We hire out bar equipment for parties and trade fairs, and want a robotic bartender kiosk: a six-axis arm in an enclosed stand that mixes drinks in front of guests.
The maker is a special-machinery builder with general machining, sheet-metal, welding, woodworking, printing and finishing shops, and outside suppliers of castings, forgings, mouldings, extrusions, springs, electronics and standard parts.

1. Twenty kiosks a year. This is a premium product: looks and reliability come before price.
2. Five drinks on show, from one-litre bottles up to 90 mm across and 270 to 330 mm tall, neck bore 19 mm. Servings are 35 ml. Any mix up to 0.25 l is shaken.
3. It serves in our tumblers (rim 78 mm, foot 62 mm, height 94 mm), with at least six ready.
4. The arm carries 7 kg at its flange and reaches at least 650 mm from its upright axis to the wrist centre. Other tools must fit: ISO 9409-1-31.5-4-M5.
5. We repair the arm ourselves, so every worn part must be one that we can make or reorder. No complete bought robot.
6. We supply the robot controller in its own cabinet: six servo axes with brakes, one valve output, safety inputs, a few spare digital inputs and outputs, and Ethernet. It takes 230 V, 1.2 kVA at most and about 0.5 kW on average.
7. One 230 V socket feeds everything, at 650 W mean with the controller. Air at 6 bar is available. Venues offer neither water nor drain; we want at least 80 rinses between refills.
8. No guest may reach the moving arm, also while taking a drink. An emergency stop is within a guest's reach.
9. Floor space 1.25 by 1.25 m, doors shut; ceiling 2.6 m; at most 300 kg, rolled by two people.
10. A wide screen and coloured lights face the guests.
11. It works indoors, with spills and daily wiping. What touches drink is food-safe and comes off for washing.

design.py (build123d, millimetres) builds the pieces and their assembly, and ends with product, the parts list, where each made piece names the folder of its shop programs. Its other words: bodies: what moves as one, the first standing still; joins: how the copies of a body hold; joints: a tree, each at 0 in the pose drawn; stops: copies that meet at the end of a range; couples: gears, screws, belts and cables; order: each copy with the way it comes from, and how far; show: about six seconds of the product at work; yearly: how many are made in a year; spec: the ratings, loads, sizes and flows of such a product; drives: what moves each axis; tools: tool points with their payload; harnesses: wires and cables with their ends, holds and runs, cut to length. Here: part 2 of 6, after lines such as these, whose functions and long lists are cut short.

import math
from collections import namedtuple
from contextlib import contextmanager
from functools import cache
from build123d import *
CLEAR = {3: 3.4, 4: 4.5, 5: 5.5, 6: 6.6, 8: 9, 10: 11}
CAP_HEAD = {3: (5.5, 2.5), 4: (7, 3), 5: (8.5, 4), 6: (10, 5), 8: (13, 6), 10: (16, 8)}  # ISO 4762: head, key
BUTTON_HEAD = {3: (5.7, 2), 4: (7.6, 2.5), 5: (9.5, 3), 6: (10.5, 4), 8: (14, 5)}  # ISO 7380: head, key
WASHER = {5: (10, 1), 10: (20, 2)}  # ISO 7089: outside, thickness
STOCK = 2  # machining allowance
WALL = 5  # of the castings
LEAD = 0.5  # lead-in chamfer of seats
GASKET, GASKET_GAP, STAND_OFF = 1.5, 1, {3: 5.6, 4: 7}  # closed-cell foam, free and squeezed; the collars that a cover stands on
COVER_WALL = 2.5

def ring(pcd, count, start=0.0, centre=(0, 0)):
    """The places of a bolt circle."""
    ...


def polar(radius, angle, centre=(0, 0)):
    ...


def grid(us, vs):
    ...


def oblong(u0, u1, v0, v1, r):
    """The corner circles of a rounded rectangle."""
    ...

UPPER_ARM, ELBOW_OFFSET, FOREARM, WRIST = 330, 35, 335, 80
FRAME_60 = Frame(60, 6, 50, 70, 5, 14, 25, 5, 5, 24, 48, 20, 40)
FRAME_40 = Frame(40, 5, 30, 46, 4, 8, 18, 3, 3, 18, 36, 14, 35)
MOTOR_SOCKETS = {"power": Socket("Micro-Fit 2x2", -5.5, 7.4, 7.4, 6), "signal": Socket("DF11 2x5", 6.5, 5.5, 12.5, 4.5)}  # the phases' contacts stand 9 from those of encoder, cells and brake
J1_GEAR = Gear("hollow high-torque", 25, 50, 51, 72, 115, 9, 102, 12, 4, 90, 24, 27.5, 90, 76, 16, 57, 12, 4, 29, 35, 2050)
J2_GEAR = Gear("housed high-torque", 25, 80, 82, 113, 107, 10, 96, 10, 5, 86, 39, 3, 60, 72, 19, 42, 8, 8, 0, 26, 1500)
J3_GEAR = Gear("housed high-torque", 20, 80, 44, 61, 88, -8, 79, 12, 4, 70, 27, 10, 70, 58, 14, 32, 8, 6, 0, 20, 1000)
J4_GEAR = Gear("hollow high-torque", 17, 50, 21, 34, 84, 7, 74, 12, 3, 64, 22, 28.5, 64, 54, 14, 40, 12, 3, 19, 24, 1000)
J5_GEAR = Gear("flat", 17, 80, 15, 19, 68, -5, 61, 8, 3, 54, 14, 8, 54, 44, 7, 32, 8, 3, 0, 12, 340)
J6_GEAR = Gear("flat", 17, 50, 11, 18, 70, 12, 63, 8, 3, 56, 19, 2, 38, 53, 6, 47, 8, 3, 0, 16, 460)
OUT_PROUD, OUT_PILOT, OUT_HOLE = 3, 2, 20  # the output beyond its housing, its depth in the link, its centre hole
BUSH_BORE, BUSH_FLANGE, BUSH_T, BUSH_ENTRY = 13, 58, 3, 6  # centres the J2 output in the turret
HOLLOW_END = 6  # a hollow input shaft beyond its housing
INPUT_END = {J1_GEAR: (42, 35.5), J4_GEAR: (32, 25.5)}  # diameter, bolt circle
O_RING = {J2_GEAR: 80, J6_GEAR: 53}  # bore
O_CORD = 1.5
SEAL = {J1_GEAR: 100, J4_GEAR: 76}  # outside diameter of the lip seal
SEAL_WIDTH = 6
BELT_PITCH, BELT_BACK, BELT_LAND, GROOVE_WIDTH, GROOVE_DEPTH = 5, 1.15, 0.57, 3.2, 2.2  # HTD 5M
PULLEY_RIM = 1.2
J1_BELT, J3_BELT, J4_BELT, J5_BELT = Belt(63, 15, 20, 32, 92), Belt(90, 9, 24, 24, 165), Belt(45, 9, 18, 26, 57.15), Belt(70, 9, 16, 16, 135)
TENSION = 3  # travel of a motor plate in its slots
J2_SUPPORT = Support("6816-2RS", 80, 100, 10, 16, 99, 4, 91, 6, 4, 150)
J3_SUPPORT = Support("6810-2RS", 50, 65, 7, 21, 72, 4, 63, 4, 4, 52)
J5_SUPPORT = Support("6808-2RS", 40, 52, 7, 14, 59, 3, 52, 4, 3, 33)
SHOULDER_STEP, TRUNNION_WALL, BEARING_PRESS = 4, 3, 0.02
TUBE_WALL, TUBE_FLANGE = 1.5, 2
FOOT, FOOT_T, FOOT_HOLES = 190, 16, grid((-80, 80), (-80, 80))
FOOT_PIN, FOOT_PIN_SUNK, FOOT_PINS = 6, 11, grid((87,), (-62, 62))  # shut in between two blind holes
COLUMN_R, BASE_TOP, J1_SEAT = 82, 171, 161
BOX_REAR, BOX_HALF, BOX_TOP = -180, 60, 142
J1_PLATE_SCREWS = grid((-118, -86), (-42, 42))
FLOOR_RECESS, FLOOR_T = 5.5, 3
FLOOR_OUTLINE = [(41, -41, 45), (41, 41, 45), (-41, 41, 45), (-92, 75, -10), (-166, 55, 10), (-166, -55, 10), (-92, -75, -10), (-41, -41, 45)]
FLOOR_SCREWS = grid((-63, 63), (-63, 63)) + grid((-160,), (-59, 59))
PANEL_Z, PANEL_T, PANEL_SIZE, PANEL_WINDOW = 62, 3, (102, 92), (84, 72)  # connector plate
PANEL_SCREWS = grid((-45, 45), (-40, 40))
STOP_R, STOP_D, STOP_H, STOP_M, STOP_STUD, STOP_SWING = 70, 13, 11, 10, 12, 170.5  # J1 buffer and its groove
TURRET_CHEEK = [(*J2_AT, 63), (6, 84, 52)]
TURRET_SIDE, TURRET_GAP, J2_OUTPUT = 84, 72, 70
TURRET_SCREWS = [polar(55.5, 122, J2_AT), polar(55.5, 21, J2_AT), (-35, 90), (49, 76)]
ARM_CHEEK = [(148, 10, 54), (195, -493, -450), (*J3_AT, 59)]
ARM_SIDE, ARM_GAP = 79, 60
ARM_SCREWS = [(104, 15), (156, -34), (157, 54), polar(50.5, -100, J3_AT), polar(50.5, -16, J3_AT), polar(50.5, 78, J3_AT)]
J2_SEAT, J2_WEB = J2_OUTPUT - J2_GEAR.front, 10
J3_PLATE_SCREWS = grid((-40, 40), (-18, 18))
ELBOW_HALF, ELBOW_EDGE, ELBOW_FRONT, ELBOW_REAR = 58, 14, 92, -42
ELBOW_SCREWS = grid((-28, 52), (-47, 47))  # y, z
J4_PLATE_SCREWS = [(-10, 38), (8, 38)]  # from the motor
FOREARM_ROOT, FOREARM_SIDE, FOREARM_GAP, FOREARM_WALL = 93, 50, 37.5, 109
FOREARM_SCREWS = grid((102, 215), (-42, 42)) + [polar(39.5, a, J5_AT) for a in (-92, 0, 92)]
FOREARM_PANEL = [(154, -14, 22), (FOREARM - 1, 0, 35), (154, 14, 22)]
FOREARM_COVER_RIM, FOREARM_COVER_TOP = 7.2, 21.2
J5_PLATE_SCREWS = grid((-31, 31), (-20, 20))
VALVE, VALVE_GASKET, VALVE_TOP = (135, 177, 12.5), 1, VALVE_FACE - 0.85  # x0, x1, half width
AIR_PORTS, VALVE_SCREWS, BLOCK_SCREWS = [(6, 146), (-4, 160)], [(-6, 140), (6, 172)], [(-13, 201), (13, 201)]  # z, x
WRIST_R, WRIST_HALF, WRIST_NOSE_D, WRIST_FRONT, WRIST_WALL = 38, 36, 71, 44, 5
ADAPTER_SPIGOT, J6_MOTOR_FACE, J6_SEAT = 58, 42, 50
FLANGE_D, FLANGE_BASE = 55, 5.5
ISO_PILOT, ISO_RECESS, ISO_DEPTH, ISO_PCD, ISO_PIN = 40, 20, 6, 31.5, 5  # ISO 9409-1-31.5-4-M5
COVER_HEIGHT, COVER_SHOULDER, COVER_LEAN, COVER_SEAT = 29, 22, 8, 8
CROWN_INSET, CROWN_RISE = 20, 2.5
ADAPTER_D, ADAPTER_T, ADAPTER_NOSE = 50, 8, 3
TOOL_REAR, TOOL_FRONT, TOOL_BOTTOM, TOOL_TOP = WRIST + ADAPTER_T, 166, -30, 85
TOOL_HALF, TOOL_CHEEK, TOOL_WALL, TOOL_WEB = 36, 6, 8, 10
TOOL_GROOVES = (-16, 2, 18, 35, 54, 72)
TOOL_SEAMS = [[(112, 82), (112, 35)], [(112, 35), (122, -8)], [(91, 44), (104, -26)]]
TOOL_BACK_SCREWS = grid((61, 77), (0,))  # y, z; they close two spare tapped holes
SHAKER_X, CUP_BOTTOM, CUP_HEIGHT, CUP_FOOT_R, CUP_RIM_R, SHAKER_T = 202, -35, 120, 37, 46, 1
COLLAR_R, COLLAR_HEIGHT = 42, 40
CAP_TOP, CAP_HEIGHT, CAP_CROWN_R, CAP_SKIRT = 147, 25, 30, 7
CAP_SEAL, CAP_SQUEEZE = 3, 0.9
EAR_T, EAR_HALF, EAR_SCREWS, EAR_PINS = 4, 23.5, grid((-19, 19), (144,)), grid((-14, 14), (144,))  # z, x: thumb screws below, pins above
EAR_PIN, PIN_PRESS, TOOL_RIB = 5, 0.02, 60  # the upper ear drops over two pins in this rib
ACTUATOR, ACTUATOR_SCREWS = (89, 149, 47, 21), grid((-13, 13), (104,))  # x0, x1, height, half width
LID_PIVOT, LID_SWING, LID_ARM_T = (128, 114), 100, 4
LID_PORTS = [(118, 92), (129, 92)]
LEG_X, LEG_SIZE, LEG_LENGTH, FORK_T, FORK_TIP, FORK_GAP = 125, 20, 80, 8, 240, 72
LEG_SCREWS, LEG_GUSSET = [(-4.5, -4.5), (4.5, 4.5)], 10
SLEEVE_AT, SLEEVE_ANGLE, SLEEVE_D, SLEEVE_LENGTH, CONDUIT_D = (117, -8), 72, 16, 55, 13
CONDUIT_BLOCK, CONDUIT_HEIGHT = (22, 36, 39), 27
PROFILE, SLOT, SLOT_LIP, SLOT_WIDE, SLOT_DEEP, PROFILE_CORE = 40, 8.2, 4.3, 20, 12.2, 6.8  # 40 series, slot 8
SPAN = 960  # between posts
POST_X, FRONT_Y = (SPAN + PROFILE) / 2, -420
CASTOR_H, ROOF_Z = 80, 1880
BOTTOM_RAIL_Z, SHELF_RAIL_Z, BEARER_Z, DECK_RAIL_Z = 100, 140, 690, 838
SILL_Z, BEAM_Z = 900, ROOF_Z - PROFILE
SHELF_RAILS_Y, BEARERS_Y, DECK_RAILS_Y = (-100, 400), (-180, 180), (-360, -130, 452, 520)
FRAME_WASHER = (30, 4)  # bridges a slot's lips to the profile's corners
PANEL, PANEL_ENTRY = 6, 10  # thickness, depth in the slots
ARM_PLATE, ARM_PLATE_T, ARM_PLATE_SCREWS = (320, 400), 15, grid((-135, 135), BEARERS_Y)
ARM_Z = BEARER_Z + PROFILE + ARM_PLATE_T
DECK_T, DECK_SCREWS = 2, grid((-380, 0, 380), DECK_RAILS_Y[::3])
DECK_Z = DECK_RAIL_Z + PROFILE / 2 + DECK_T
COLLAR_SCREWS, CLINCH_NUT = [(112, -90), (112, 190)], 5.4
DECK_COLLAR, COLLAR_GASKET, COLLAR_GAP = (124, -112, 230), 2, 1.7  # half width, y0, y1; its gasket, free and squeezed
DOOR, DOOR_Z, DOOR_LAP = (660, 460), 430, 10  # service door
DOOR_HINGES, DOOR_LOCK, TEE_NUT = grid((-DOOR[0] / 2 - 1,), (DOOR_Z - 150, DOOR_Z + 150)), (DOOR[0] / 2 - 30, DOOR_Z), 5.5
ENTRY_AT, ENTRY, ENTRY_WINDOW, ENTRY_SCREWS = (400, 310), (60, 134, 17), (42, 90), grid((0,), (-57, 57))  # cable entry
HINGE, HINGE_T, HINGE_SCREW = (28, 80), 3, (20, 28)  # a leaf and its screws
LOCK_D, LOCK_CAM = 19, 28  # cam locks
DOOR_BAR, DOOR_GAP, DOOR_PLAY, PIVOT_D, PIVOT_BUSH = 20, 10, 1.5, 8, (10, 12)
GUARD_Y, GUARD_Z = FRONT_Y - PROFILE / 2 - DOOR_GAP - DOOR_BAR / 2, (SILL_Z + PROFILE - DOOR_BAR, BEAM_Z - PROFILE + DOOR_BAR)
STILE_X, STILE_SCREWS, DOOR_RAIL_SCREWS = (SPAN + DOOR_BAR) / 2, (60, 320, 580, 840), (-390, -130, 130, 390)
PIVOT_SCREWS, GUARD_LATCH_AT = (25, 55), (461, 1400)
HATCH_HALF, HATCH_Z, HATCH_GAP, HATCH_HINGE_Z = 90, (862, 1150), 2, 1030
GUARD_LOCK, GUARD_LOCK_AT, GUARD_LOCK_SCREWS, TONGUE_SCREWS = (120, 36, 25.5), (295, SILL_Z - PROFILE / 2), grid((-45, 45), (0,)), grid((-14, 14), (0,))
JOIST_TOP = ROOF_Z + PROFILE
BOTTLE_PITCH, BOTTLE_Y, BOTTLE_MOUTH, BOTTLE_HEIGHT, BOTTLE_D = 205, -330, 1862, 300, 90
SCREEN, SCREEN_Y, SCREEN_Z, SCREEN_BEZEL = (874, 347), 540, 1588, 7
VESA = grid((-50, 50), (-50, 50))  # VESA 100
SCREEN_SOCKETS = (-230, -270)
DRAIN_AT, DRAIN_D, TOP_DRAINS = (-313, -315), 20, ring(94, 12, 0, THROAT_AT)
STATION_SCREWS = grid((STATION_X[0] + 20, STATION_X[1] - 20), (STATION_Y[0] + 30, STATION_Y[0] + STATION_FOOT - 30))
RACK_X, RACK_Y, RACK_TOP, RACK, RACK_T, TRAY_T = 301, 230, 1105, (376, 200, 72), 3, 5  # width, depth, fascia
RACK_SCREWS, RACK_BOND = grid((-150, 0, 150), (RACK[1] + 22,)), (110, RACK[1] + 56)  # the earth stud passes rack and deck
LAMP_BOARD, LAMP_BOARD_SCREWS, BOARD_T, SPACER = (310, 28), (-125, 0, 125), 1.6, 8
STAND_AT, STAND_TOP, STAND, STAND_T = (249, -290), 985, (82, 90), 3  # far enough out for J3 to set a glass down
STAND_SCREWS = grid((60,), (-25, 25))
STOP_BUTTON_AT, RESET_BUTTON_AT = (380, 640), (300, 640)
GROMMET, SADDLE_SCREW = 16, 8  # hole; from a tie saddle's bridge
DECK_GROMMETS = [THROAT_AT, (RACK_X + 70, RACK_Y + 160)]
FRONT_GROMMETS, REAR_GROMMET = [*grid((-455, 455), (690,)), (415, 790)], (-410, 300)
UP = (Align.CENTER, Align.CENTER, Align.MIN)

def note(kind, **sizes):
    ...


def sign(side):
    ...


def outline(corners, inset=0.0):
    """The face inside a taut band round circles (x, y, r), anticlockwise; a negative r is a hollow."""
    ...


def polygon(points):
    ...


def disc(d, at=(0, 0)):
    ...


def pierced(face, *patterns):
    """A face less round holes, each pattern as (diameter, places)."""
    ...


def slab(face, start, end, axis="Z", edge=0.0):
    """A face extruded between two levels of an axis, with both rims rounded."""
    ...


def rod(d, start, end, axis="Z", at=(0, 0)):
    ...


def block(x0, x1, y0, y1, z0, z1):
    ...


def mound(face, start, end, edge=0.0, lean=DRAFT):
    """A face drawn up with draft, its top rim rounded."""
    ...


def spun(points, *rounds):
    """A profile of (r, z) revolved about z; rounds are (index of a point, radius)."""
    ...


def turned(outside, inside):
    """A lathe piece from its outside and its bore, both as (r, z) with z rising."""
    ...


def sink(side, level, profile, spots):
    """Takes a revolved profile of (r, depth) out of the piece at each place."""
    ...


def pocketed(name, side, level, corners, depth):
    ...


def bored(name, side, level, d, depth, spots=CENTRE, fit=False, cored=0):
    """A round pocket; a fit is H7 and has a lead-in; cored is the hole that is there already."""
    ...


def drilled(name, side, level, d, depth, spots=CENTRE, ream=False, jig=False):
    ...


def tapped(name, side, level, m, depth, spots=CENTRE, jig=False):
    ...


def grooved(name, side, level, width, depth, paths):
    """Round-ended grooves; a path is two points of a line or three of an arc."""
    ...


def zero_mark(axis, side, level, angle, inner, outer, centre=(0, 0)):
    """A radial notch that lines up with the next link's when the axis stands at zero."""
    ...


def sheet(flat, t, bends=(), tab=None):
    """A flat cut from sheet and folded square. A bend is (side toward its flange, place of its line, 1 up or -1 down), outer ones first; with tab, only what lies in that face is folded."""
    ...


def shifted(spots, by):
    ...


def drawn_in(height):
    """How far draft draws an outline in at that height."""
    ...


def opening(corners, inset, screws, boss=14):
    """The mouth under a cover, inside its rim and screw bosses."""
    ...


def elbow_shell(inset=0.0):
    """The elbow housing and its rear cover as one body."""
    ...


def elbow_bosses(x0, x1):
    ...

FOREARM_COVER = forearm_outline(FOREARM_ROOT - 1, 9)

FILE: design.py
# ================================================================ covers and gaskets
def domed_cover(corners, seat, screws):
    """A side cover with a flat crown and round shoulders, its screws sunk in them."""
    inset = drawn_in(seat)
    dome = mound(outline(corners, inset), 0, COVER_HEIGHT, COVER_SHOULDER, COVER_LEAN)
    with BuildPart() as room:
        add(mound(outline(corners, inset + COVER_WALL), -1, COVER_HEIGHT - COVER_WALL, COVER_SHOULDER - COVER_WALL, COVER_LEAN))
        add(mound(outline(corners, inset + CROWN_INSET + 3), COVER_HEIGHT - 6, COVER_HEIGHT + CROWN_RISE - COVER_WALL, lean=25))
        add([rod(11.5, -2, COVER_HEIGHT, at=at) for at in screws], mode=Mode.SUBTRACT)
    with BuildPart() as cover:
        add(dome)
        add(mound(outline(corners, inset + CROWN_INSET - 1), COVER_HEIGHT - 2, COVER_HEIGHT + CROWN_RISE, 2, 25))
        add(room.part, mode=Mode.SUBTRACT)
        add([rod(STAND_OFF[4], -GASKET_GAP, 0, at=at) for at in screws])
        with Locations(*[(x, y, COVER_HEIGHT) for x, y in screws]):
            CounterBoreHole(CLEAR[4] / 2, 3.9, COVER_HEIGHT - COVER_SEAT)
    return cover.part


def mirrored(piece):
    with BuildPart() as other:
        mirror(piece, Plane.XY)
    return other.part


@cache
def make_turret_drive_cover():
    return domed_cover(TURRET_CHEEK, TURRET_SIDE, TURRET_SCREWS)


def make_turret_cable_cover():
    return mirrored(make_turret_drive_cover())


@cache
def make_arm_belt_cover():
    return domed_cover(ARM_CHEEK, ARM_SIDE, ARM_SCREWS)


def make_arm_cable_cover():
    return mirrored(make_arm_belt_cover())


@cache
def make_forearm_cover():
    inset, rim, top = drawn_in(FOREARM_SIDE), FOREARM_COVER_RIM, FOREARM_COVER_TOP
    with BuildPart() as cover:
        add(mound(outline(FOREARM_COVER, inset), 0, rim, edge=6))
        add(mound(outline(FOREARM_PANEL), rim - 1, top, edge=6, lean=COVER_LEAN))
        add(slab(opening(FOREARM_COVER, inset + 5, FOREARM_SCREWS, 10), -1, rim - COVER_WALL), mode=Mode.SUBTRACT)
        add(mound(outline(FOREARM_PANEL, 2), 1, top - COVER_WALL, edge=3.5, lean=COVER_LEAN), mode=Mode.SUBTRACT)
        add([rod(STAND_OFF[3], -GASKET_GAP, 0, at=at) for at in FOREARM_SCREWS])
        with Locations(*[(x, y, rim) for x, y in FOREARM_SCREWS]):
            CounterBoreHole(1.85, 3.2, rim - 3.2)
    return cover.part


def make_elbow_cover():
    seam = ELBOW_REAR - GASKET_GAP
    with BuildPart() as room:
        add(elbow_shell(COVER_WALL + 0.5))
        add(elbow_bosses(-90, 0), mode=Mode.SUBTRACT)
    with BuildPart() as cover:
        add(elbow_shell())
        add(room.part, mode=Mode.SUBTRACT)
        split(bisect_by=Plane.YZ.offset(seam), keep=Keep.BOTTOM)
        add([rod(STAND_OFF[4], seam, ELBOW_REAR, "X", at) for at in ELBOW_SCREWS])
        sink("-X", seam - 45, [(0, 0), (3.9, 0), (3.9, 41), (CLEAR[4] / 2, 41), (CLEAR[4] / 2, 47), (0, 47)], ELBOW_SCREWS)
    return cover.part


def gasket(corners, seat, screws, m, boss):
    inset = drawn_in(seat)
    with BuildPart() as seal:
        sheet(pierced(outline(corners, inset + 0.3) - opening(corners, inset + 4.5, screws, boss), (STAND_OFF[m] + 0.2, screws)), GASKET)
    return seal.part


def make_turret_gasket():
    return gasket(TURRET_CHEEK, TURRET_SIDE, TURRET_SCREWS, 4, 11.5)


def make_arm_gasket():
    return gasket(ARM_CHEEK, ARM_SIDE, ARM_SCREWS, 4, 12.5)


def make_forearm_gasket():
    return gasket(FOREARM_COVER, FOREARM_SIDE, FOREARM_SCREWS, 3, 11)


def make_elbow_gasket():
    seam = Plane.YZ.offset(ELBOW_REAR)
    outer, inner = [seam.to_local_coords((elbow_shell(inset) & (seam * disc(400))).faces()[0]) for inset in (0.3, WALL)]
    with BuildPart() as seal:
        sheet(pierced(outer - pierced(inner, (13, ELBOW_SCREWS)), (STAND_OFF[4] + 0.2, ELBOW_SCREWS)), GASKET)
    return seal.part


def make_valve_gasket():
    x0, x1, half = VALVE
    return plate(oblong(-half, half, x0, x1, 2), VALVE_GASKET, (CLEAR[3], VALVE_SCREWS + AIR_PORTS))


# ================================================================ the arm's turned and cut pieces
def pitch_radius(teeth):
    return teeth * BELT_PITCH / (2 * math.pi)


def tooth_gaps(teeth):
    root = pitch_radius(teeth) - BELT_LAND - GROOVE_DEPTH + GROOVE_WIDTH / 2
    return list(zip(ring(2 * root + 3, teeth), ring(2 * root, teeth)))


def hollow_pulley(gear, belt):
    """Screwed to a reducer's hollow input at z = 0, centred by a rim."""
    (end, pcd), r, width = INPUT_END[gear], round(pitch_radius(belt.driven) - BELT_LAND, 2), belt.width + 1
    rim, bore = end / 2 + 1.5, gear.bore / 2
    with BuildPart() as pulley:
        turned([(r, -width), (r, 0), (rim, 0), (rim, 2)], [(bore, -width), (bore, 0), (end / 2, 0), (end / 2, 1.6), (end / 2 + 0.4, 2)])
        drilled("screw holes", "-Z", -width, CLEAR[3], width + 0.3, ring(pcd, 6))
        grooved("tooth gaps", "-Z", -width, GROOVE_WIDTH, width + 0.3, tooth_gaps(belt.driven))
    return pulley.part


def make_j1_hollow_pulley():
    return hollow_pulley(J1_GEAR, J1_BELT)


def make_j4_hollow_pulley():
    return hollow_pulley(J4_GEAR, J4_BELT)


def trunnion(s):
    """A hollow pin for the bearing opposite a reducer; its flange seats on z = 0."""
    r, step, end = s.bore / 2 + 0.005, (s.bore + SHOULDER_STEP) / 2 - 0.015, -s.cheek - s.width  # k5 and g6
    bore = s.bore / 2 - TRUNNION_WALL
    with BuildPart() as pin:
        turned([(r - LEAD, end), (r, end + LEAD), (r, -s.cheek), (step - LEAD, -s.cheek), (step, LEAD - s.cheek), (step, 0), (s.flange_d / 2, 0), (s.flange_d / 2, s.flange_t)],
               [(bore + 1, end), (bore, end + 1), (bore, s.flange_t - 2), (bore + 2, s.flange_t)])
        drilled("screw holes", "+Z", s.flange_t, CLEAR[s.screw], s.flange_t + 0.5, ring(s.pcd, s.count, 45))
    return pin.part


def make_j2_trunnion():
    return trunnion(J2_SUPPORT)


def make_j2_centring_bush():
    """Passes the turret's cheek into the reducer's output, and spreads the load of the output screws; its flange seats on z = 0."""
    r, bore, end = OUT_HOLE / 2 - 0.007, BUSH_BORE / 2, J2_OUTPUT - TURRET_SIDE - BUSH_ENTRY  # g6
    with BuildPart() as bush:
        turned([(r - 1, end), (r, end + 1), (r, 0), (BUSH_FLANGE / 2, 0), (BUSH_FLANGE / 2, BUSH_T)], [(bore, end), (bore, BUSH_T - LEAD), (bore + LEAD, BUSH_T)])
        drilled("output screws", "+Z", BUSH_T, CLEAR[J2_GEAR.out_screw], BUSH_T + 0.5, ring(J2_GEAR.out_pcd, J2_GEAR.out_count))
    return bush.part


def make_j3_trunnion():
    return trunnion(J3_SUPPORT)


def make_j5_trunnion():
    return trunnion(J5_SUPPORT)


def cable_tube(gear, seat, length):
    """Keeps the harness off a spinning hollow shaft; set in the link with retaining compound, down to its flange on z = 0."""
    r = gear.bore / 2 - 1
    bore = r - TUBE_WALL
    with BuildPart() as tube:
        turned([(r - 0.2, -length), (r - 0.2, -seat - 1), (r - 0.02, -seat), (r - 0.02, 0), (r + 4, 0), (r + 4, TUBE_FLANGE)],
               [(bore + LEAD, -length), (bore, LEAD - length), (bore, 0), (bore + 2, TUBE_FLANGE)])
    return tube.part


def make_j1_cable_tube():
    return cable_tube(J1_GEAR, 7, 88)


def make_j4_cable_tube():
    return cable_tube(J4_GEAR, 6, 79)


def make_j6_motor_adapter():
    spigot, r, top, pilot, recess = ADAPTER_SPIGOT / 2 - 0.015, WRIST_NOSE_D / 2, J6_SEAT - J6_MOTOR_FACE, FRAME_40.pilot / 2, J6_GEAR.spigot / 2
    step, floor = WRIST_FRONT - J6_MOTOR_FACE, top - J6_GEAR.back - 0.5
    with BuildPart() as adapter:
        turned([(spigot - LEAD, 0), (spigot, LEAD), (spigot, step), (r, step), (r, top)],
               [(pilot + LEAD, 0), (pilot, LEAD), (pilot, floor), (recess, floor), (recess, top - LEAD), (recess + LEAD, top)])
        tapped("motor screws", "+Z", top, FRAME_40.screw, top + 1.5, ring(FRAME_40.pcd, 4, 45))
        drilled("reducer screws", "+Z", top, CLEAR[J6_GEAR.screw], top - step + 0.5, ring(J6_GEAR.pcd, J6_GEAR.count, 22.5))
    return adapter.part


FLANGE_T = WRIST - J6_SEAT - J6_GEAR.front


def make_tool_flange():
    spigot, r, pilot, recess, top = OUT_HOLE / 2 - 0.01, FLANGE_D / 2, ISO_PILOT / 2, ISO_RECESS / 2, FLANGE_T
    screws = ring(J6_GEAR.out_pcd, J6_GEAR.out_count, 22.5)
    with BuildPart() as flange:
        turned([(spigot - LEAD, -2), (spigot, LEAD - 2), (spigot, 0), (r, 0), (r, FLANGE_BASE), (pilot, FLANGE_BASE), (pilot, top - LEAD), (pilot - LEAD, top)],
               [(0, -2), (0, top - ISO_DEPTH), (recess, top - ISO_DEPTH), (recess, top - LEAD), (recess + LEAD, top)])
        bored("screw heads", "+Z", FLANGE_BASE, 6, 3.2, screws)
        drilled("output screws", "+Z", FLANGE_BASE - 3.2, CLEAR[3], 3, screws)
        tapped("tool screws", "+Z", top, 5, top + 2, ring(ISO_PCD, 4, 45))
        drilled("pin hole", "+Z", top, ISO_PIN, 7, [(ISO_PCD / 2, 0)], ream=True)
        zero_mark("J6", "+Z", FLANGE_BASE, 90, r - 1, r + 1)
    return flange.part


def motor_plate(frame, corners, slots=(), tapped_at=()):
    """Carries a motor by its pilot, and slides to tighten the belt."""
    t = frame.screw
    with BuildSketch() as flat:
        add(outline(corners))
        Circle(frame.pilot / 2 + 0.1, mode=Mode.SUBTRACT)
        for at in slots:
            with Locations(at):
                SlotCenterToCenter(TENSION, CLEAR[t], mode=Mode.SUBTRACT)
    with BuildPart() as plate:
        sheet(flat.face(), t)
        tapped("screw holes", "+Z", t, frame.screw, t + 2, ring(frame.pcd, 4, 45) + list(tapped_at), jig=True)
    return plate.part


def make_j1_motor_plate():
    return motor_plate(FRAME_60, oblong(-34, 33, -49, 49, 6), tapped_at=shifted(J1_PLATE_SCREWS, (J1_BELT.centres, 0)))


def make_j3_motor_plate():
    return motor_plate(FRAME_60, oblong(-49, 49, -32, 32, 14), J3_PLATE_SCREWS)


def make_j4_motor_plate():
    return motor_plate(FRAME_40, oblong(-21.5, 21.5, -21.5, 45, 6), J4_PLATE_SCREWS)


def make_j5_motor_plate():
    return motor_plate(FRAME_40, oblong(-39, 39, -26, 26, 6), J5_PLATE_SCREWS)


BATTERY_BOARD, BATTERY_BOARD_AT, BATTERY_BOARD_SCREWS = (32, 44), (-146, 22), [(-11, -17), (11, 17)]
SOCKETS, AIR_INLET, BATTERY_AT, EARTH_STUD = [(-24, 17), (-24, -17)], (22, -26), (20, 12), (2, -26)  # on the connector plate
SOCKET_D, BATTERY_BOX = 25, 34


def make_floor_plate():
    with BuildPart() as plate:
        sheet(pierced(outline(FLOOR_OUTLINE, 0.5), (CLEAR[4], FLOOR_SCREWS)), FLOOR_T)
        tapped("board screws", "+Z", FLOOR_T, 3, FLOOR_T + 1.5, shifted(BATTERY_BOARD_SCREWS, BATTERY_BOARD_AT), jig=True)
    return plate.part


def make_connector_plate():
    with BuildSketch() as flat:
        RectangleRounded(*PANEL_SIZE, 5)
        with Locations(BATTERY_AT):
            RectangleRounded(BATTERY_BOX + 0.6, BATTERY_BOX + 0.6, 4, mode=Mode.SUBTRACT)
    with BuildPart() as plate:
        sheet(pierced(flat.face(), (CLEAR[4], [*PANEL_SCREWS, EARTH_STUD]), (SOCKET_D + 0.4, SOCKETS), (12.4, [AIR_INLET])), PANEL_T)
        tapped("battery box screws", "+Z", PANEL_T, 3, PANEL_T + 1.5, shifted(grid((0,), (-21, 21)), BATTERY_AT), jig=True)
    return plate.part


def bare_board(size, screws):
    with BuildPart() as board:
        with BuildSketch():
            Rectangle(*size)
            with Locations(*screws):
                Circle(1.6, mode=Mode.SUBTRACT)
        extrude(amount=BOARD_T)
    return board.part


def make_battery_board():
    return bare_board(BATTERY_BOARD, BATTERY_BOARD_SCREWS)


# ================================================================ the arm's bought units
def hexagon(across, z0, z1):
    return slab(polygon(ring(across / math.cos(math.pi / 6), 6)), z0, z1)


def solid(adds, cuts=()):
    """A bought part, drawn simply: these bodies less those."""
    with BuildPart() as part:
        add(adds)
        if cuts:
            add(cuts, mode=Mode.SUBTRACT)
    return part.part


def shank(m, length):
    end = min(0.12 * m, 0.6)
    return [(0, -length), (m / 2 - end, -length), (m / 2, end - length), (m / 2, 0)]


@cache
def make_cap_screw(m, length):
    head, key = CAP_HEAD[m]
    return solid([spun([*shank(m, length), (head / 2, 0), (head / 2, 0.9 * m), (0.45 * head, m), (0, m)])], [hexagon(key, 0.45 * m, m)])


def make_washer_screw(m, length):
    od, t = WASHER[m]
    return solid([Pos(0, 0, t) * make_cap_screw(m, length), rod(od, 0, t)])


@cache
def make_button_screw(m, length):
    (head, key), high = BUTTON_HEAD[m], 0.55 * m
    return solid([spun([*shank(m, length), (head / 2, 0), (head / 2, 0.15 * high), (0.45 * head, 0.42 * high), (0.24 * head, high), (0, high)])], [hexagon(key, 0.4 * high, high)])


@cache
def make_frame_screw(length):
    od, t = FRAME_WASHER
    return solid([Pos(0, 0, t) * make_button_screw(8, length), rod(od, 0, t)])


@cache
def make_tapping_screw(d, length):
    return solid([spun([*shank(d, length), (d, 0), (d, 0.45 * d), (0.6 * d, 0.74 * d), (0, 0.74 * d)])], [block(-2, 2, -0.5, 0.5, 1.2, d), block(-0.5, 0.5, -2, 2, 1.2, d)])


def make_set_screw(m, length):
    return solid([spun([*shank(m, length), (0, 0)])], [hexagon(m / 2, -2, 0)])


def make_ring(bore, od, height):
    return solid([rod(od, 0, height)], [rod(bore, 0, height)] if bore else [])


def make_lock_nut(bore, across, height):
    return solid([hexagon(across, 0, height)], [rod(bore, 0, height)])


def make_o_ring(bore):
    return solid([Solid.make_torus((bore + O_CORD) / 2, O_CORD / 2)])


def make_lip_seal(gear):
    # Seals and sealing caps are drawn as fitted, without the 0.2 oversize of their rubber rims
    r, outer = gear.body / 2, SEAL[gear] / 2
    return solid([spun([(outer, 0), (outer, SEAL_WIDTH), (r + 1.2, SEAL_WIDTH), (r, 2.4), (r, 1.6), (r + 1.5, 0.8), (r + 2.2, 4.6), (outer - 1.3, 4.6), (outer - 1.3, 0)])])


def make_bearing_ring(s, inner):
    land = s.bore + 0.3 * (s.od - s.bore)
    return make_ring(s.bore, land, s.width) if inner else make_ring(land + 0.4, s.od, s.width)


def keyed_shaft(frame, z0, z1, key_from, play=0.0):
    w, r = frame.key / 2 + play, frame.shaft / 2
    return [rod(frame.shaft + 2 * play, z0, z1), block(0, r + 0.4 * frame.key + 4 * play, -w, w, key_from, z1)]


def motor_levels(motor):
    """Where the stator and the brake end, behind the mounting face."""
    return motor.frame.brake + motor.frame.encoder - motor.length, motor.frame.encoder - motor.length


def motor_socket(motor):
    """The block of a motor's two sockets, and the rooms for the plugs in it."""
    x, z = motor.frame.square / 2, -motor.socket_at
    rooms = [block(x - s.deep, x, s.across - s.wide / 2, s.across + s.wide / 2, z - s.long / 2, z + s.long / 2) for s in MOTOR_SOCKETS.values()]
    return block(x - 9, x, -10.5, 10.5, z - 7.5, z + 7.5), rooms


@cache
def make_motor_stator(motor):
    f, (end, _) = motor.frame, motor_levels(motor)
    half, head = f.square / 2, CAP_HEAD[f.screw][0] / 2 + 0.6
    with BuildPart() as stator:
        add(block(-half, half, -half, half, end, 0))
        add(rod(f.pcd + f.screw + 4, end, 0), mode=Mode.INTERSECT)
        add(rod(f.pilot - 0.02, 0, 2.5))
        for x, y in ring(f.pcd, 4, 45):
            add([slab(outline([(x, y, head), (1.4 * x, 1.4 * y, head + 7)]), end, -f.flange), rod(CLEAR[f.screw], -f.flange, 0, at=(x, y))], mode=Mode.SUBTRACT)
        add([rod(0.58 * f.square + 1, end + 3, -5), rod(f.shaft + 0.1, end, 3), *motor_socket(motor)[1]], mode=Mode.SUBTRACT)
    return stator.part


@cache
def make_motor_brake(motor):
    f, (start, end), (boss, rooms) = motor.frame, motor_levels(motor), motor_socket(motor)
    return solid([rod(f.brake_d, end, start)] + [boss] * (-motor.socket_at < start), [rod(f.shaft + 1, end, start), rod(0.7 * f.brake_d + 1, start - 4, start), *rooms])


@cache
def make_motor_encoder(motor):
    f, (_, start) = motor.frame, motor_levels(motor)
    r, end = f.encoder_d / 2, -motor.length
    return solid([spun([(0, end), (r, end), (r, start), (r - 2, start), (r - 2, end + 5), (0, end + 5)], (1, 3))])


@cache
def make_motor_rotor(motor):
    f, (brake, encoder) = motor.frame, motor_levels(motor)
    magnets, brake_disc, code_disc = rod(0.58 * f.square, brake + 3.1, -5.1), rod(0.7 * f.brake_d, brake - 3.7, brake - 0.3), rod(0.7 * f.encoder_d, encoder - 6, encoder - 5)
    return solid([*keyed_shaft(f, encoder - 6, f.nose, 6), magnets, brake_disc, code_disc], [rod(f.end_screw, f.nose - 10, f.nose)])


def gear_levels(g):
    """The flexspline's radius, the underside of the output and of the cam."""
    return 1.27 * g.size, g.front - g.out_t, 2 if g in O_RING else 3 - g.back


def output_thread(g):
    """Where the output's tapped holes end."""
    return g.front - min(2 * g.out_screw, g.out_t - 0.5)


@cache
def make_reducer_housing(g):
    cup, output, cam = gear_levels(g)
    top = g.front - OUT_PROUD
    with BuildPart() as housing:
        add([rod(g.spigot - 0.02, -g.back, 0), rod(g.body - 0.02, 0, top), rod(g.od, 0, g.flange)])
        add([rod(CLEAR[g.screw], 0, g.flange, at=at) for at in ring(g.pcd, g.count)], mode=Mode.SUBTRACT)
        add([rod(g.hub + 0.1, -g.back, top), rod(2 * cup + 0.4, cam - 0.3, top), rod(g.out_d + 0.1, output - 0.1, top)], mode=Mode.SUBTRACT)
        if g in O_RING:
            add(slab(disc(O_RING[g] + 3.7) - disc(O_RING[g] - 0.7), 0, 0.8 * O_CORD), mode=Mode.SUBTRACT)
    return housing.part


@cache
def make_reducer_output(g):
    cup, output, cam = gear_levels(g)
    holes = [rod(g.out_screw, output_thread(g), g.front, at=at) for at in ring(g.out_pcd, g.out_count)]
    middle = [rod(g.hub + 0.6, cam, g.front)] if g.bore else [rod(OUT_HOLE, cam, g.front)] if g in O_RING else []
    return solid([rod(g.out_d - 0.02, output, g.front), rod(2 * cup, cam, output)], [rod(2 * cup - 1, cam, output), *middle, *holes])


INPUT_SHAFT = {J3_GEAR: (FRAME_60, 25), J5_GEAR: (FRAME_40, 24)}  # its size, its end under the seat
CAM_SEAT = {J2_GEAR: (FRAME_60, FRAME_60.nose - J2_WEB, 3), J6_GEAR: (FRAME_40, FRAME_40.nose + J6_MOTOR_FACE - J6_SEAT, 2)}  # the motor's shaft, its end, the web


@cache
def make_wave_generator(g):
    cup, output, low = gear_levels(g)
    cam = rod(2 * cup - 1.4, low, low + 0.4 * g.size)
    if g.bore:
        (end, pcd), z = INPUT_END[g], -g.back - HOLLOW_END
        return solid([cam, rod(g.hub, z, g.front - 1), rod(end - 0.02, z, -g.back - 0.4)], [rod(g.bore, z, g.front), *[rod(3, z, z + 5.2, at=at) for at in ring(pcd, 6)]])
    if g in CAM_SEAT:
        frame, end, web = CAM_SEAT[g]
        return solid([cam, rod(g.hub, -g.back, end + web)], [*keyed_shaft(frame, -g.back, end, -g.back, 0.01), rod(CLEAR[frame.end_screw], 0, output)])
    frame, end = INPUT_SHAFT[g]
    return solid([cam, rod(g.hub, -g.back - 1, output - 0.5), rod(frame.shaft, -end, 0), block(0, frame.shaft / 2 + 0.4 * frame.key, -frame.key / 2, frame.key / 2, -end, -g.back - 2)])


@cache
def make_pulley(frame, teeth, width, flanged):
    """Keyed, about the belt's middle plane; a set screw stands opposite the key."""
    r, half = pitch_radius(teeth) - BELT_LAND, width / 2 + 0.5
    with BuildPart() as pulley:
        Cylinder(r, 2 * half)
        grooved("tooth gaps", "+Z", half, GROOVE_WIDTH, 2 * half, tooth_gaps(teeth))
        if flanged:
            add([rod(2 * r + 5, way * half, way * (half + PULLEY_RIM)) for way in (1, -1)])
        add([*keyed_shaft(frame, -20, 20, -20, 0.01), rod(4, -30, 0, "X")], mode=Mode.SUBTRACT)
    return pulley.part


def make_belt(belt):
    """Round the driven pulley at the origin and the motor's on +x."""
    loop = [(0, 0, pitch_radius(belt.driven)), (belt.centres, 0, pitch_radius(belt.driver))]
    line = outline(loop).outer_wire()
    with BuildSketch() as section:
        add(outline(loop, -BELT_BACK))
        add(outline(loop, BELT_LAND), mode=Mode.SUBTRACT)
        for k in range(belt.teeth):
            at, across = line.position_at(k / belt.teeth), line.tangent_at(k / belt.teeth).cross(Vector(0, 0, 1))
            inward = across if across.dot(Vector(belt.centres / 2, 0) - at) > 0 else -across
            with Locations(at + inward * 0.7):
                Circle(1.3)
    with BuildPart() as band:
        extrude(section.sketch, amount=belt.width / 2, both=True)
    return band.part


def make_stop_buffer():
    return solid([spun([*shank(STOP_M, STOP_STUD), (STOP_D / 2, 0), (STOP_D / 2, STOP_H), (0, STOP_H)], (5, 1))])


def make_sealing_cap(d, height):
    return solid([spun([(0, 0), (d / 2, 0), (d / 2, -height), (d / 2 - 2, -height), (d / 2 - 2, -2), (0, -2)])])


def make_socket(d, length, flange):
    """A bulkhead socket or fitting: its collar on z = 0, its thread behind the panel."""
    return solid([spun([(0, -length), (d / 2, -length), (d / 2, 0), (flange / 2, 0), (flange / 2, 3), (d / 2, 3), (d / 2, 15), (d / 2 - 2, 15), (d / 2 - 2, 5), (0, 5)])])


def make_battery_box():
    half = BATTERY_BOX / 2
    return solid([slab(outline(oblong(-half, half, -half, half, 6)), -30, 28), slab(outline(oblong(-half - 2, half + 2, -half - 8, half + 8, 4)), 0, 2)], [rod(CLEAR[3], 0, 2, at=(0, y)) for y in (-21, 21)])


def make_solenoid_valve():
    x0, x1, half = VALVE
    return solid([block(x0, x1, VALVE_TOP - 18, VALVE_TOP, -half, half)], [rod(3, VALVE_TOP - 7, VALVE_TOP, "Y", at) for at in VALVE_SCREWS + AIR_PORTS])


def make_elbow_fitting(height, throttle):
    """M5 push-in elbow for 4 mm hose; its mouth looks along +x. A throttle has its needle and lock nut on top."""
    needle = [rod(7, height, height + 5), hexagon(7, height + 5, height + 7), rod(5, height + 7, height + 10)]
    return solid([rod(5, -4, 0), hexagon(8, 0, 4), rod(7, 4, height), rod(9, -5, 11, "X", (0, height)), *needle * throttle], [rod(2, -4, height), rod(4, -1, 11, "X", (0, height))])


# ================================================================ tool
def make_tool_adapter():
    nose, r = ISO_RECESS / 2 - 0.015, ADAPTER_D / 2
    low, high = -ADAPTER_NOSE, ADAPTER_T + ADAPTER_NOSE
    with BuildPart() as adapter:
        turned([(nose - LEAD, low), (nose, low + LEAD), (nose, 0), (r, 0), (r, ADAPTER_T), (nose, ADAPTER_T), (nose, high - LEAD), (nose - LEAD, high)], [(0, low), (0, high)])
        drilled("tool screws", "+Z", ADAPTER_T, CLEAR[5], ADAPTER_T + 0.5, ring(ISO_PCD, 4, 45))
        drilled("pin hole", "+Z", ADAPTER_T, ISO_PIN + 0.2, ADAPTER_T + 0.5, [(ISO_PCD / 2, 0)])
    return adapter.part


CLIP_SCREW_AT = polar(16, SLEEVE_ANGLE - 90, polar(-12, SLEEVE_ANGLE, SLEEVE_AT))


def make_tool_body():
    inner = TOOL_HALF - TOOL_CHEEK
    with BuildPart() as body:
        add(block(TOOL_REAR, TOOL_FRONT, TOOL_BOTTOM, TOOL_TOP, -TOOL_HALF, TOOL_HALF))
        pocketed("room for the cup", "+X", TOOL_FRONT, oblong(TOOL_BOTTOM - 12, TOOL_TOP + 12, -inner, inner, 9.5), 16)
        for low, high in ((TOOL_BOTTOM + TOOL_WALL, TOOL_RIB), (TOOL_RIB, TOOL_TOP)):
            pocketed("hollow", "+X", TOOL_FRONT - 16, oblong(low, high - TOOL_WALL, -inner, inner, 7.2), TOOL_FRONT - 16 - TOOL_REAR - TOOL_WEB)
        bored("adapter pilot", "-X", TOOL_REAR, ISO_RECESS, ADAPTER_NOSE + 1, fit=True)
        drilled("tool screws", "-X", TOOL_REAR, CLEAR[5], TOOL_WEB + 0.5, ring(ISO_PCD, 4, 45))
        drilled("pin hole", "-X", TOOL_REAR, ISO_PIN, TOOL_WEB + 2, [(ISO_PCD / 2, 0)], ream=True)
        tapped("spare holes", "-X", TOOL_REAR, 5, TOOL_WEB, TOOL_BACK_SCREWS)
        drilled("ear pins", "+Y", TOOL_TOP, EAR_PIN - PIN_PRESS, TOOL_TOP - TOOL_RIB + TOOL_WALL + 1, EAR_PINS, ream=True)
        tapped("actuator screws", "+Y", TOOL_TOP, 4, TOOL_WALL + 1.5, ACTUATOR_SCREWS)
        drilled("ear and leg screws", "-Y", TOOL_BOTTOM, CLEAR[4], TOOL_WALL + 0.5, EAR_SCREWS + shifted(LEG_SCREWS, (0, LEG_X)))
        for side in ("+Z", "-Z"):
            grooved("grooves", side, sign(side) * TOOL_HALF, 3, 1, [[(TOOL_REAR + 8, y), (TOOL_FRONT - 5, y)] for y in TOOL_GROOVES] + TOOL_SEAMS)
        tapped("clip screw", "+Z", TOOL_HALF, 4, 8.5, [CLIP_SCREW_AT])
    return body.part


def cup_radius(height):
    return CUP_FOOT_R + (CUP_RIM_R - CUP_FOOT_R) * height / CUP_HEIGHT


def spun_shell(outside, bend):
    """A shell of sheet inside the profile (r, z), from the middle of its floor to its rim."""
    with BuildLine() as line:
        FilletPolyline(*outside, radius=bend)
    with BuildSketch() as wall:
        with BuildLine():
            add(line.line)
            offset(amount=SHAKER_T, side=Side.LEFT)
        make_face()
    note("spin", outside=outside, bend=bend, t=SHAKER_T)
    with BuildPart() as shell:
        revolve(Plane.XZ * wall.sketch, Axis.Z)
    return shell.part


def make_shaker_cup():
    return spun_shell([(0, 0), (CUP_FOOT_R, 0), (CUP_RIM_R, CUP_HEIGHT)], 7)


def make_shaker_cap():
    return spun_shell([(0, 0), (CAP_CROWN_R, 0), (CUP_RIM_R, CAP_HEIGHT - CAP_SKIRT), (CUP_RIM_R, CAP_HEIGHT)], 4)


def make_shaker_collar():
    """Butt-welded to the cup right through and polished; its inside runs on from the cup's without a ledge."""
    bore = COLLAR_R - 1.5
    with BuildPart() as collar:
        turned([(CUP_RIM_R, 0.1), (CUP_RIM_R, 1.5), (COLLAR_R, 7), (COLLAR_R, COLLAR_HEIGHT)], [(CUP_RIM_R - SHAKER_T, 0.1), (bore, 6.5), (bore, COLLAR_HEIGHT)])
    return collar.part


def make_strainer():
    r = COLLAR_R - 1.55
    with BuildSketch() as flat:
        Circle(r)
        with Locations((12 - r, 0)):
            Rectangle(2 * r, 2 * r, mode=Mode.SUBTRACT)
        with Locations(*[at for at in grid(range(17, 38, 6), range(-30, 31, 6)) if math.hypot(*at) < r - 3.5]):
            Circle(1.75, mode=Mode.SUBTRACT)
    with BuildPart() as strainer:
        sheet(flat.face(), SHAKER_T)
    return strainer.part


EARS_Y = (TOOL_BOTTOM + TOOL_WALL, TOOL_RIB + 0.5)


def ear(y):
    """The flat of a lug that is welded to the cup's back, about the cup's axis."""
    return (outline(oblong(-68, -25, -EAR_HALF, EAR_HALF, 3)) - disc(2 * cup_radius(y + EAR_T - CUP_BOTTOM))).faces()[0]


def make_lower_ear():
    with BuildPart() as lug:
        sheet(ear(EARS_Y[0]), EAR_T)
        tapped("screw holes", "+Z", EAR_T, 4, EAR_T + 1.5, [(x - SHAKER_X, z) for z, x in EAR_SCREWS], jig=True)
    return lug.part


def make_upper_ear():
    with BuildPart() as lug:
        sheet(ear(EARS_Y[1]), EAR_T)
        drilled("pin holes", "+Z", EAR_T, EAR_PIN + 0.3, EAR_T + 0.5, [(x - SHAKER_X, z) for z, x in EAR_PINS], jig=True)
    return lug.part


def make_cap_plate():
    # backs the seal
    with BuildPart() as backing:
        sheet(disc(2 * (CUP_RIM_R - SHAKER_T) - 0.2), SHAKER_T)
    return backing.part


def make_cap_seal():
    with BuildPart() as seal:
        sheet(disc(2 * (CUP_RIM_R - SHAKER_T)), CAP_SEAL)
    return seal.part


def make_lid_arm():
    x, y = LID_PIVOT
    with BuildSketch() as flat:
        Polygon((x - 9, y), (x + 9, y), (x + 18, CAP_TOP - 13), (SHAKER_X - 38, CAP_TOP - 10), (SHAKER_X - 24, CAP_TOP), (SHAKER_X + 10, CAP_TOP), (SHAKER_X + 10, CAP_TOP + 5),
                (SHAKER_X - 30, CAP_TOP + 5), (x - 15, CAP_TOP - 3), align=None)
        fillet(flat.vertices().sort_by(Axis.X)[0], 5)
        with Locations(LID_PIVOT):
            Circle(10)
            Rectangle(6.1, 6.1, mode=Mode.SUBTRACT)
    with BuildPart() as arm:
        sheet(flat.face(), LID_ARM_T)
    return arm.part


def make_lid_actuator():
    x0, x1, high, half = ACTUATOR
    top = TOOL_TOP + high
    holes = [hole for at in ACTUATOR_SCREWS for hole in (rod(CLEAR[4], TOOL_TOP, top, "Y", at), rod(8, top - 4.5, top, "Y", at))]
    return solid([slab(outline(oblong(x0, x1, TOOL_TOP, top, 2)), -half, half)], [*holes, rod(10.1, 0, half, at=LID_PIVOT), rod(20.2, -12.1, 12.1, at=LID_PIVOT), *[rod(5, half - 6, half, at=at) for at in LID_PORTS]])

def make_lid_actuator_shaft():
    (x, y), shoulder = LID_PIVOT, ACTUATOR[3] + 1
    return solid([rod(20, -12, 12, at=LID_PIVOT), rod(10, 0, shoulder, at=LID_PIVOT), block(x - 3, x + 3, y - 3, y + 3, shoulder, shoulder + LID_ARM_T - 0.3)], [rod(4, shoulder - 7, 40, at=LID_PIVOT)])


def make_fork_leg():
    half, r = LEG_SIZE / 2, 7.2
    knee = (half + r, LEG_LENGTH - LEG_GUSSET - 6)
    with BuildPart() as leg:
        add(block(-half, half, -half, half + LEG_GUSSET, 0, LEG_LENGTH))
        for side, level in (("-Z", 0), ("+Z", LEG_LENGTH)):
            tapped("screw holes", side, level, 4, 10, LEG_SCREWS)
        for side in ("+X", "-X"):
            pocketed("front and gusset", side, sign(side) * half, [(half + r, -4, r), (half + r + 14, -4, r), (*polar(20, 45, knee), r), (*knee, r)], half + 0.3)
    return leg.part


def make_glass_fork():
    reach, half = SHAKER_X - LEG_X, LEG_SIZE / 2
    with BuildSketch() as flat:
        add(outline([(3 - half, 3 - half, 3), (reach - 10, -20, 27), (FORK_TIP - LEG_X - 3, -44, 3), (FORK_TIP - LEG_X - 3, 44, 3), (reach - 10, 20, 27), (3 - half, half - 3, 3)]))
        add(outline([(reach, 0, FORK_GAP / 2), (reach + 60, 0, FORK_GAP / 2 + 2)]), mode=Mode.SUBTRACT)
    with BuildPart() as tines:
        sheet(flat.face(), FORK_T)
        drilled("screw holes", "+Z", FORK_T, CLEAR[4], FORK_T + 0.5, LEG_SCREWS, jig=True)
    return tines.part


def make_conduit_block():
    long, wide, high = CONDUIT_BLOCK
    with BuildPart() as holder:
        Box(long, wide, high, align=UP)
        drilled("conduit seat", "+X", long / 2, CONDUIT_D, long + 0.5, [(0, CONDUIT_HEIGHT)])
        bored("screw heads", "+Z", high, 8, 5, [(0, z) for z, _ in BLOCK_SCREWS])
        drilled("screw holes", "+Z", high - 5, CLEAR[4], high - 4.5, [(0, z) for z, _ in BLOCK_SCREWS])
        tapped("set screw", "+Z", high, 4, 8)
    return holder.part


def make_conduit_sleeve():
    r, bore, end = SLEEVE_D / 2, CONDUIT_D / 2, -SLEEVE_LENGTH
    return solid([spun([(bore, end), (r - 0.5, end), (r + 1, end + 6), (r + 1, end + 28), (r, end + 29), (r, -1), (r - 1, 0), (bore, 0)])])


def make_p_clip():
    """Its foot lies on z = 0 round the screw; the loop runs along x."""
    r = SLEEVE_D / 2
    return solid([block(-6, 6, -6, 16, 0, 2), rod(SLEEVE_D + 2, -6, 6, "X", (16, r + 1.2))], [rod(SLEEVE_D, -6, 6, "X", (16, r + 1.2)), rod(CLEAR[4], 0, 2)])


def make_thumb_screw(m, length):
    return solid([spun([*shank(m, length), (m, 0), (m, 1.5 * m), (2 * m, 1.5 * m), (2 * m, 2.4 * m), (0, 2.4 * m)])])


# ================================================================ frame
@cache
def profile_section(cells):
    """Slotted profile, one or two cells wide along x."""
    half, floor = PROFILE / 2, PROFILE / 2 - SLOT_DEEP
    side = [(half + 1, SLOT / 2), (half - SLOT_LIP, SLOT / 2), (half - SLOT_LIP, SLOT_WIDE / 2), (half - SLOT_LIP - 2, SLOT_WIDE / 2), (floor, SLOT / 2)]
    slot = polygon(side + [(u, -v) for u, v in side[::-1]])
    centres = [PROFILE * (k - (cells - 1) / 2) for k in range(cells)]
    slots = [(x, turn) for x in centres for turn in (90, 270)] + [(centres[-1], 0), (centres[0], 180)]
    with BuildSketch() as section:
        RectangleRounded(cells * PROFILE, PROFILE, 3)
        add([slot.rotate(Axis.Z, turn).translate((x, 0)) for x, turn in slots], mode=Mode.SUBTRACT)
        with GridLocations(PROFILE, 0, cells, 1):
            Circle(PROFILE_CORE / 2, mode=Mode.SUBTRACT)
        with GridLocations(cells * PROFILE - 10, PROFILE - 10, 2, 2):
            RectangleRounded(5.5, 5.5, 1, mode=Mode.SUBTRACT)
        if cells > 1:
            RectangleRounded(15, PROFILE - 6, 2, mode=Mode.SUBTRACT)
    return section.face()


def profile(cells, length, ends=True, through_x=(), through_y=()):
    """A sawn length along z, its ends tapped M8, with cross holes for the screws of the rails that meet it."""
    note("saw", section=profile_section(cells), length=length)
    cores = [(PROFILE * (k - (cells - 1) / 2), 0) for k in range(cells)]
    with BuildPart() as bar:
        extrude(profile_section(cells), amount=length, dir=(0, 0, 1))
        if through_x:
            drilled("cross holes", "+X", PROFILE / 2, CLEAR[8], PROFILE + 1, through_x, jig=True)
        if through_y:
            drilled("cross holes", "+Y", PROFILE / 2, CLEAR[8], PROFILE + 1, through_y, jig=True)
        for side, level in (("-Z", 0), ("+Z", length)) if ends else ():
            tapped("end threads", side, level, 8, 23, cores, jig=True)
    return bar.part


def both_cores(*levels):
    return [z + way * PROFILE / 2 for z in levels for way in (-1, 1)]


CROSS_SCREWS_Z = [BOTTOM_RAIL_Z, *both_cores(SILL_Z, BEAM_Z)]
SIDE_SCREWS_Z = [SHELF_RAIL_Z, *both_cores(BEARER_Z), DECK_RAIL_Z, BEAM_Z]
SIDE_START = FRONT_Y + PROFILE / 2


@cache
def make_post():
    return profile(1, ROOF_Z - CASTOR_H, True, [(0, z - CASTOR_H) for z in CROSS_SCREWS_Z], [(z - CASTOR_H, 0) for z in SIDE_SCREWS_Z])


@cache
def make_rail():
    return profile(1, SPAN)


@cache
def make_shelf_side_rail():
    return profile(1, SPAN, True, [(0, y - SIDE_START) for y in SHELF_RAILS_Y])


@cache
def make_bearer_side_rail():
    return profile(2, SPAN, True, (), grid([y - SIDE_START for y in BEARERS_Y], both_cores(0)))


@cache
def make_deck_side_rail():
    return profile(1, SPAN, True, [(0, y - SIDE_START) for y in DECK_RAILS_Y])


@cache
def make_beam():
    return profile(2, SPAN)


JOIST_HOLES = (PROFILE / 2, SPAN + 1.5 * PROFILE)


@cache
def make_joist():
    return profile(2, SPAN + 2 * PROFILE, False, (), grid(JOIST_HOLES, (PROFILE / 2,)))


@cache
def make_edge_joist():
    return profile(1, SPAN + 2 * PROFILE, False, (), grid(JOIST_HOLES, (0,)))


def plate(corners, t, *holes):
    with BuildPart() as flat:
        sheet(pierced(outline(corners), *holes) if holes else outline(corners), t)
    return flat.part


def panel_face(low, high):
    """A panel that stands in the slots between two rail faces; y is the height above the floor."""
    half = SPAN / 2 + PANEL_ENTRY
    return oblong(-half, half, low - SLOT_DEEP, high + PANEL_ENTRY, 2)


CABINET_FACE = panel_face(BOTTOM_RAIL_Z + PROFILE / 2, SILL_Z - PROFILE)


def make_front_panel():
    return plate(CABINET_FACE, PANEL, (22.4, [STOP_BUTTON_AT, RESET_BUTTON_AT]), (GROMMET, FRONT_GROMMETS))


def leaf_screws(hinges, way):
    """The screws of the leaves on that side of the hinges' pins."""
    across, along = HINGE_SCREW
    return [(x + way * across, z + up) for x, z in hinges for up in (-along, along)]


REAR_TEE_NUTS = leaf_screws(DOOR_HINGES, -1) + shifted(ENTRY_SCREWS, ENTRY_AT)


def make_rear_panel():
    doorway, window = outline(centred(DOOR, 20), DOOR_LAP).translate((0, DOOR_Z)), outline(centred(ENTRY_WINDOW, 4)).translate(ENTRY_AT)
    with BuildPart() as panel:
        sheet(pierced(outline(CABINET_FACE) - doorway - window, (GROMMET, [REAR_GROMMET])), PANEL)
        drilled("tee nut holes", "+Z", PANEL, TEE_NUT, PANEL + 0.5, REAR_TEE_NUTS, jig=True)
    return panel.part


def make_service_door():
    with BuildSketch() as flat, Locations((0, DOOR_Z)):
        RectangleRounded(*DOOR, 8)
        with Locations((0, 140), (0, -140)), GridLocations(30, 0, 16, 1):
            SlotOverall(70, 8, rotation=90, mode=Mode.SUBTRACT)  # vents
    with BuildPart() as door:
        sheet(pierced(flat.face(), (LOCK_D + 0.4, [DOOR_LOCK])), PANEL)
        drilled("tee nut holes", "+Z", PANEL, TEE_NUT, PANEL + 0.5, leaf_screws(DOOR_HINGES, 1), jig=True)
    return door.part


def make_back_wall():
    with BuildPart() as wall:
        sheet(pierced(outline(panel_face(SILL_Z + PROFILE, BEAM_Z - PROFILE)), (30, grid(SCREEN_SOCKETS, (SCREEN_Z,)))), PANEL)
        drilled("screen screws", "+Z", PANEL, CLEAR[4], PANEL + 0.5, shifted(VESA, (0, SCREEN_Z)), jig=True)
    return wall.part


@cache
def make_side_panel():
    return plate(panel_face(SHELF_RAIL_Z + PROFILE / 2, BEARER_Z - PROFILE), PANEL)


@cache
def make_side_strip():
    return plate(panel_face(BEARER_Z + PROFILE, DECK_RAIL_Z - PROFILE / 2), PANEL)


@cache
def make_side_guard():
    return plate(panel_face(DECK_RAIL_Z + PROFILE / 2, BEAM_Z - PROFILE / 2), PANEL)


@cache
def make_top_strip():
    """Stands between a side's top rail and its edge joist."""
    return plate(panel_face(BEAM_Z + PROFILE / 2, ROOF_Z), PANEL)


@cache
def make_roof_strip():
    """Stands on the rear beam between two joists, under the roof panel."""
    half = BOTTLE_PITCH / 2 - PROFILE - 0.5
    return plate(oblong(-half, half, ROOF_Z - SLOT_DEEP, JOIST_TOP, 2), PANEL)


HATCH_X = (STAND_AT[0] - HATCH_HALF, STAND_AT[0] + HATCH_HALF)
HATCH_HINGES = [(HATCH_X[0] + HATCH_GAP / 2, HATCH_HINGE_Z)]
DOOR_RAILS_Z = (GUARD_Z[0] + DOOR_BAR / 2, GUARD_Z[1] - DOOR_BAR / 2)
PANE_SCREWS = grid((-STILE_X, STILE_X), [GUARD_Z[0] + z for z in STILE_SCREWS]) + grid(DOOR_RAIL_SCREWS, DOOR_RAILS_Z)


def door_bar(length, screws, bushes=False):
    """A sawn square bar along z, tapped in its front for the pane."""
    section = polygon(ring(DOOR_BAR * math.sqrt(2), 4, 45))
    note("saw", section=section, length=length)
    with BuildPart() as bar:
        extrude(section, amount=length, dir=(0, 0, 1))
        tapped("pane screws", "-Y", -DOOR_BAR / 2, 4, 10, grid(screws, (0,)), jig=True)
        for side, level in (("-Z", 0), ("+Z", length)) if bushes else ():
            drilled("pivot bush", side, level, PIVOT_BUSH[0], PIVOT_BUSH[1] + 2, ream=True, jig=True)
    return bar.part


def make_hinge_stile():
    return door_bar(GUARD_Z[1] - GUARD_Z[0], STILE_SCREWS, True)


def make_lock_stile():
    return door_bar(GUARD_Z[1] - GUARD_Z[0], STILE_SCREWS)


@cache
def make_door_rail():
    return door_bar(SPAN, [SPAN / 2 + x for x in DOOR_RAIL_SCREWS])


def make_front_guard():
    edge, (low, high), (left, right), top, r = STILE_X + DOOR_BAR / 2, GUARD_Z, HATCH_X, HATCH_Z[1], 6
    first, *others = oblong(-edge, edge, low, high, 3)
    hatchway = [(left - 3, low + 3, 3), (left + r, top - r, -r), (right - r, top - r, -r), (right + 3, low + 3, 3)]
    return plate([first, *hatchway, *others], PANEL, (5.5, PANE_SCREWS), (CLEAR[4], leaf_screws(HATCH_HINGES, -1)), (LOCK_D + 0.4, [GUARD_LATCH_AT]))


def make_serving_hatch():
    """Shuts against the door's lower rail and reaches down to the guard lock; it is pulled by a finger hole before the sill."""
    (left, right), (low, top) = HATCH_X, HATCH_Z
    return plate(oblong(left + HATCH_GAP, right - HATCH_GAP, low, top - HATCH_GAP, 4), PANEL,
                 (CLEAR[4], leaf_screws(HATCH_HINGES, 1) + shifted(TONGUE_SCREWS, GUARD_LOCK_AT)), (22, [(right - 24, SILL_Z + 9)]))


def centred(size, r):
    return oblong(-size[0] / 2, size[0] / 2, -size[1] / 2, size[1] / 2, r)


def make_arm_plate():
    with BuildPart() as bed:
        sheet(outline(centred(ARM_PLATE, 10)), ARM_PLATE_T)
        drilled("bearer screws", "+Z", ARM_PLATE_T, CLEAR[8], ARM_PLATE_T + 0.5, ARM_PLATE_SCREWS, jig=True)
        tapped("foot bolts", "+Z", ARM_PLATE_T, 10, ARM_PLATE_T + 3, FOOT_HOLES, jig=True)
        drilled("foot pins", "+Z", ARM_PLATE_T, FOOT_PIN, FOOT_PIN_SUNK + 0.5, [(y, -x) for x, y in FOOT_PINS], ream=True, jig=True)
    return bed.part


RACK_ORIGIN = (RACK_X, RACK_Y)
RACK_FEET = shifted(RACK_SCREWS, RACK_ORIGIN)  # over the third deck rail
DECK_BOND = shifted([RACK_BOND], RACK_ORIGIN)
DECK_NUTS = [(way * x, y) for way in (1, -1) for x, y in COLLAR_SCREWS] + STATION_SCREWS + shifted(STAND_SCREWS, STAND_AT)


def make_deck():
    half, well = SPAN / 2 - 1, FOOT / 2 + 4
    flat = outline(oblong(-half, half, SIDE_START + 1, SIDE_START + SPAN - 1, 3)) - outline(oblong(-well, well, -well, 35 - BOX_REAR, 10))
    with BuildPart() as deck:
        sheet(pierced(flat, (CLEAR[5], DECK_SCREWS + RACK_FEET), (CLEAR[4], DECK_BOND), (GROMMET, DECK_GROMMETS), (DRAIN_D + 0.4, [DRAIN_AT])), DECK_T)
        drilled("clinch nut holes", "+Z", DECK_T, CLINCH_NUT, DECK_T + 0.5, DECK_NUTS, jig=True)
    return deck.part


@cache
def make_deck_collar():
    with BuildSketch() as flat:
        add(outline(oblong(0.25, *DECK_COLLAR, 3)))
        Circle(COLUMN_R + 3, mode=Mode.SUBTRACT)
        add(outline(oblong(-BOX_HALF, BOX_HALF, 0, 2 - BOX_REAR, 4)), mode=Mode.SUBTRACT)
    with BuildPart() as collar:
        sheet(pierced(flat.face(), (CLEAR[4], COLLAR_SCREWS)), DECK_T)
    return collar.part


@cache
def make_collar_gasket():
    """Under a half of the collar; it presses on the base and on the other half's."""
    (half, front, rear), up, press = DECK_COLLAR, DECK_Z - ARM_Z, 0.4
    box = oblong(-BOX_HALF, BOX_HALF, 0, 5.7 - BOX_REAR, 12)
    with BuildSketch() as waist:
        add(outline(box, drawn_in(up + STOCK) + press))
        Rectangle(2 * half, -2 * (BOX_REAR + press), mode=Mode.INTERSECT)
        Circle(COLUMN_R + drawn_in(BASE_TOP - up - STOCK) - press)
    with BuildPart() as seal:
        sheet(pierced(polygon([(-0.1, front), (half, front), (half, rear), (-0.1, rear)]) - waist.face(), (CLEAR[4], COLLAR_SCREWS)), COLLAR_GASKET)
    return seal.part
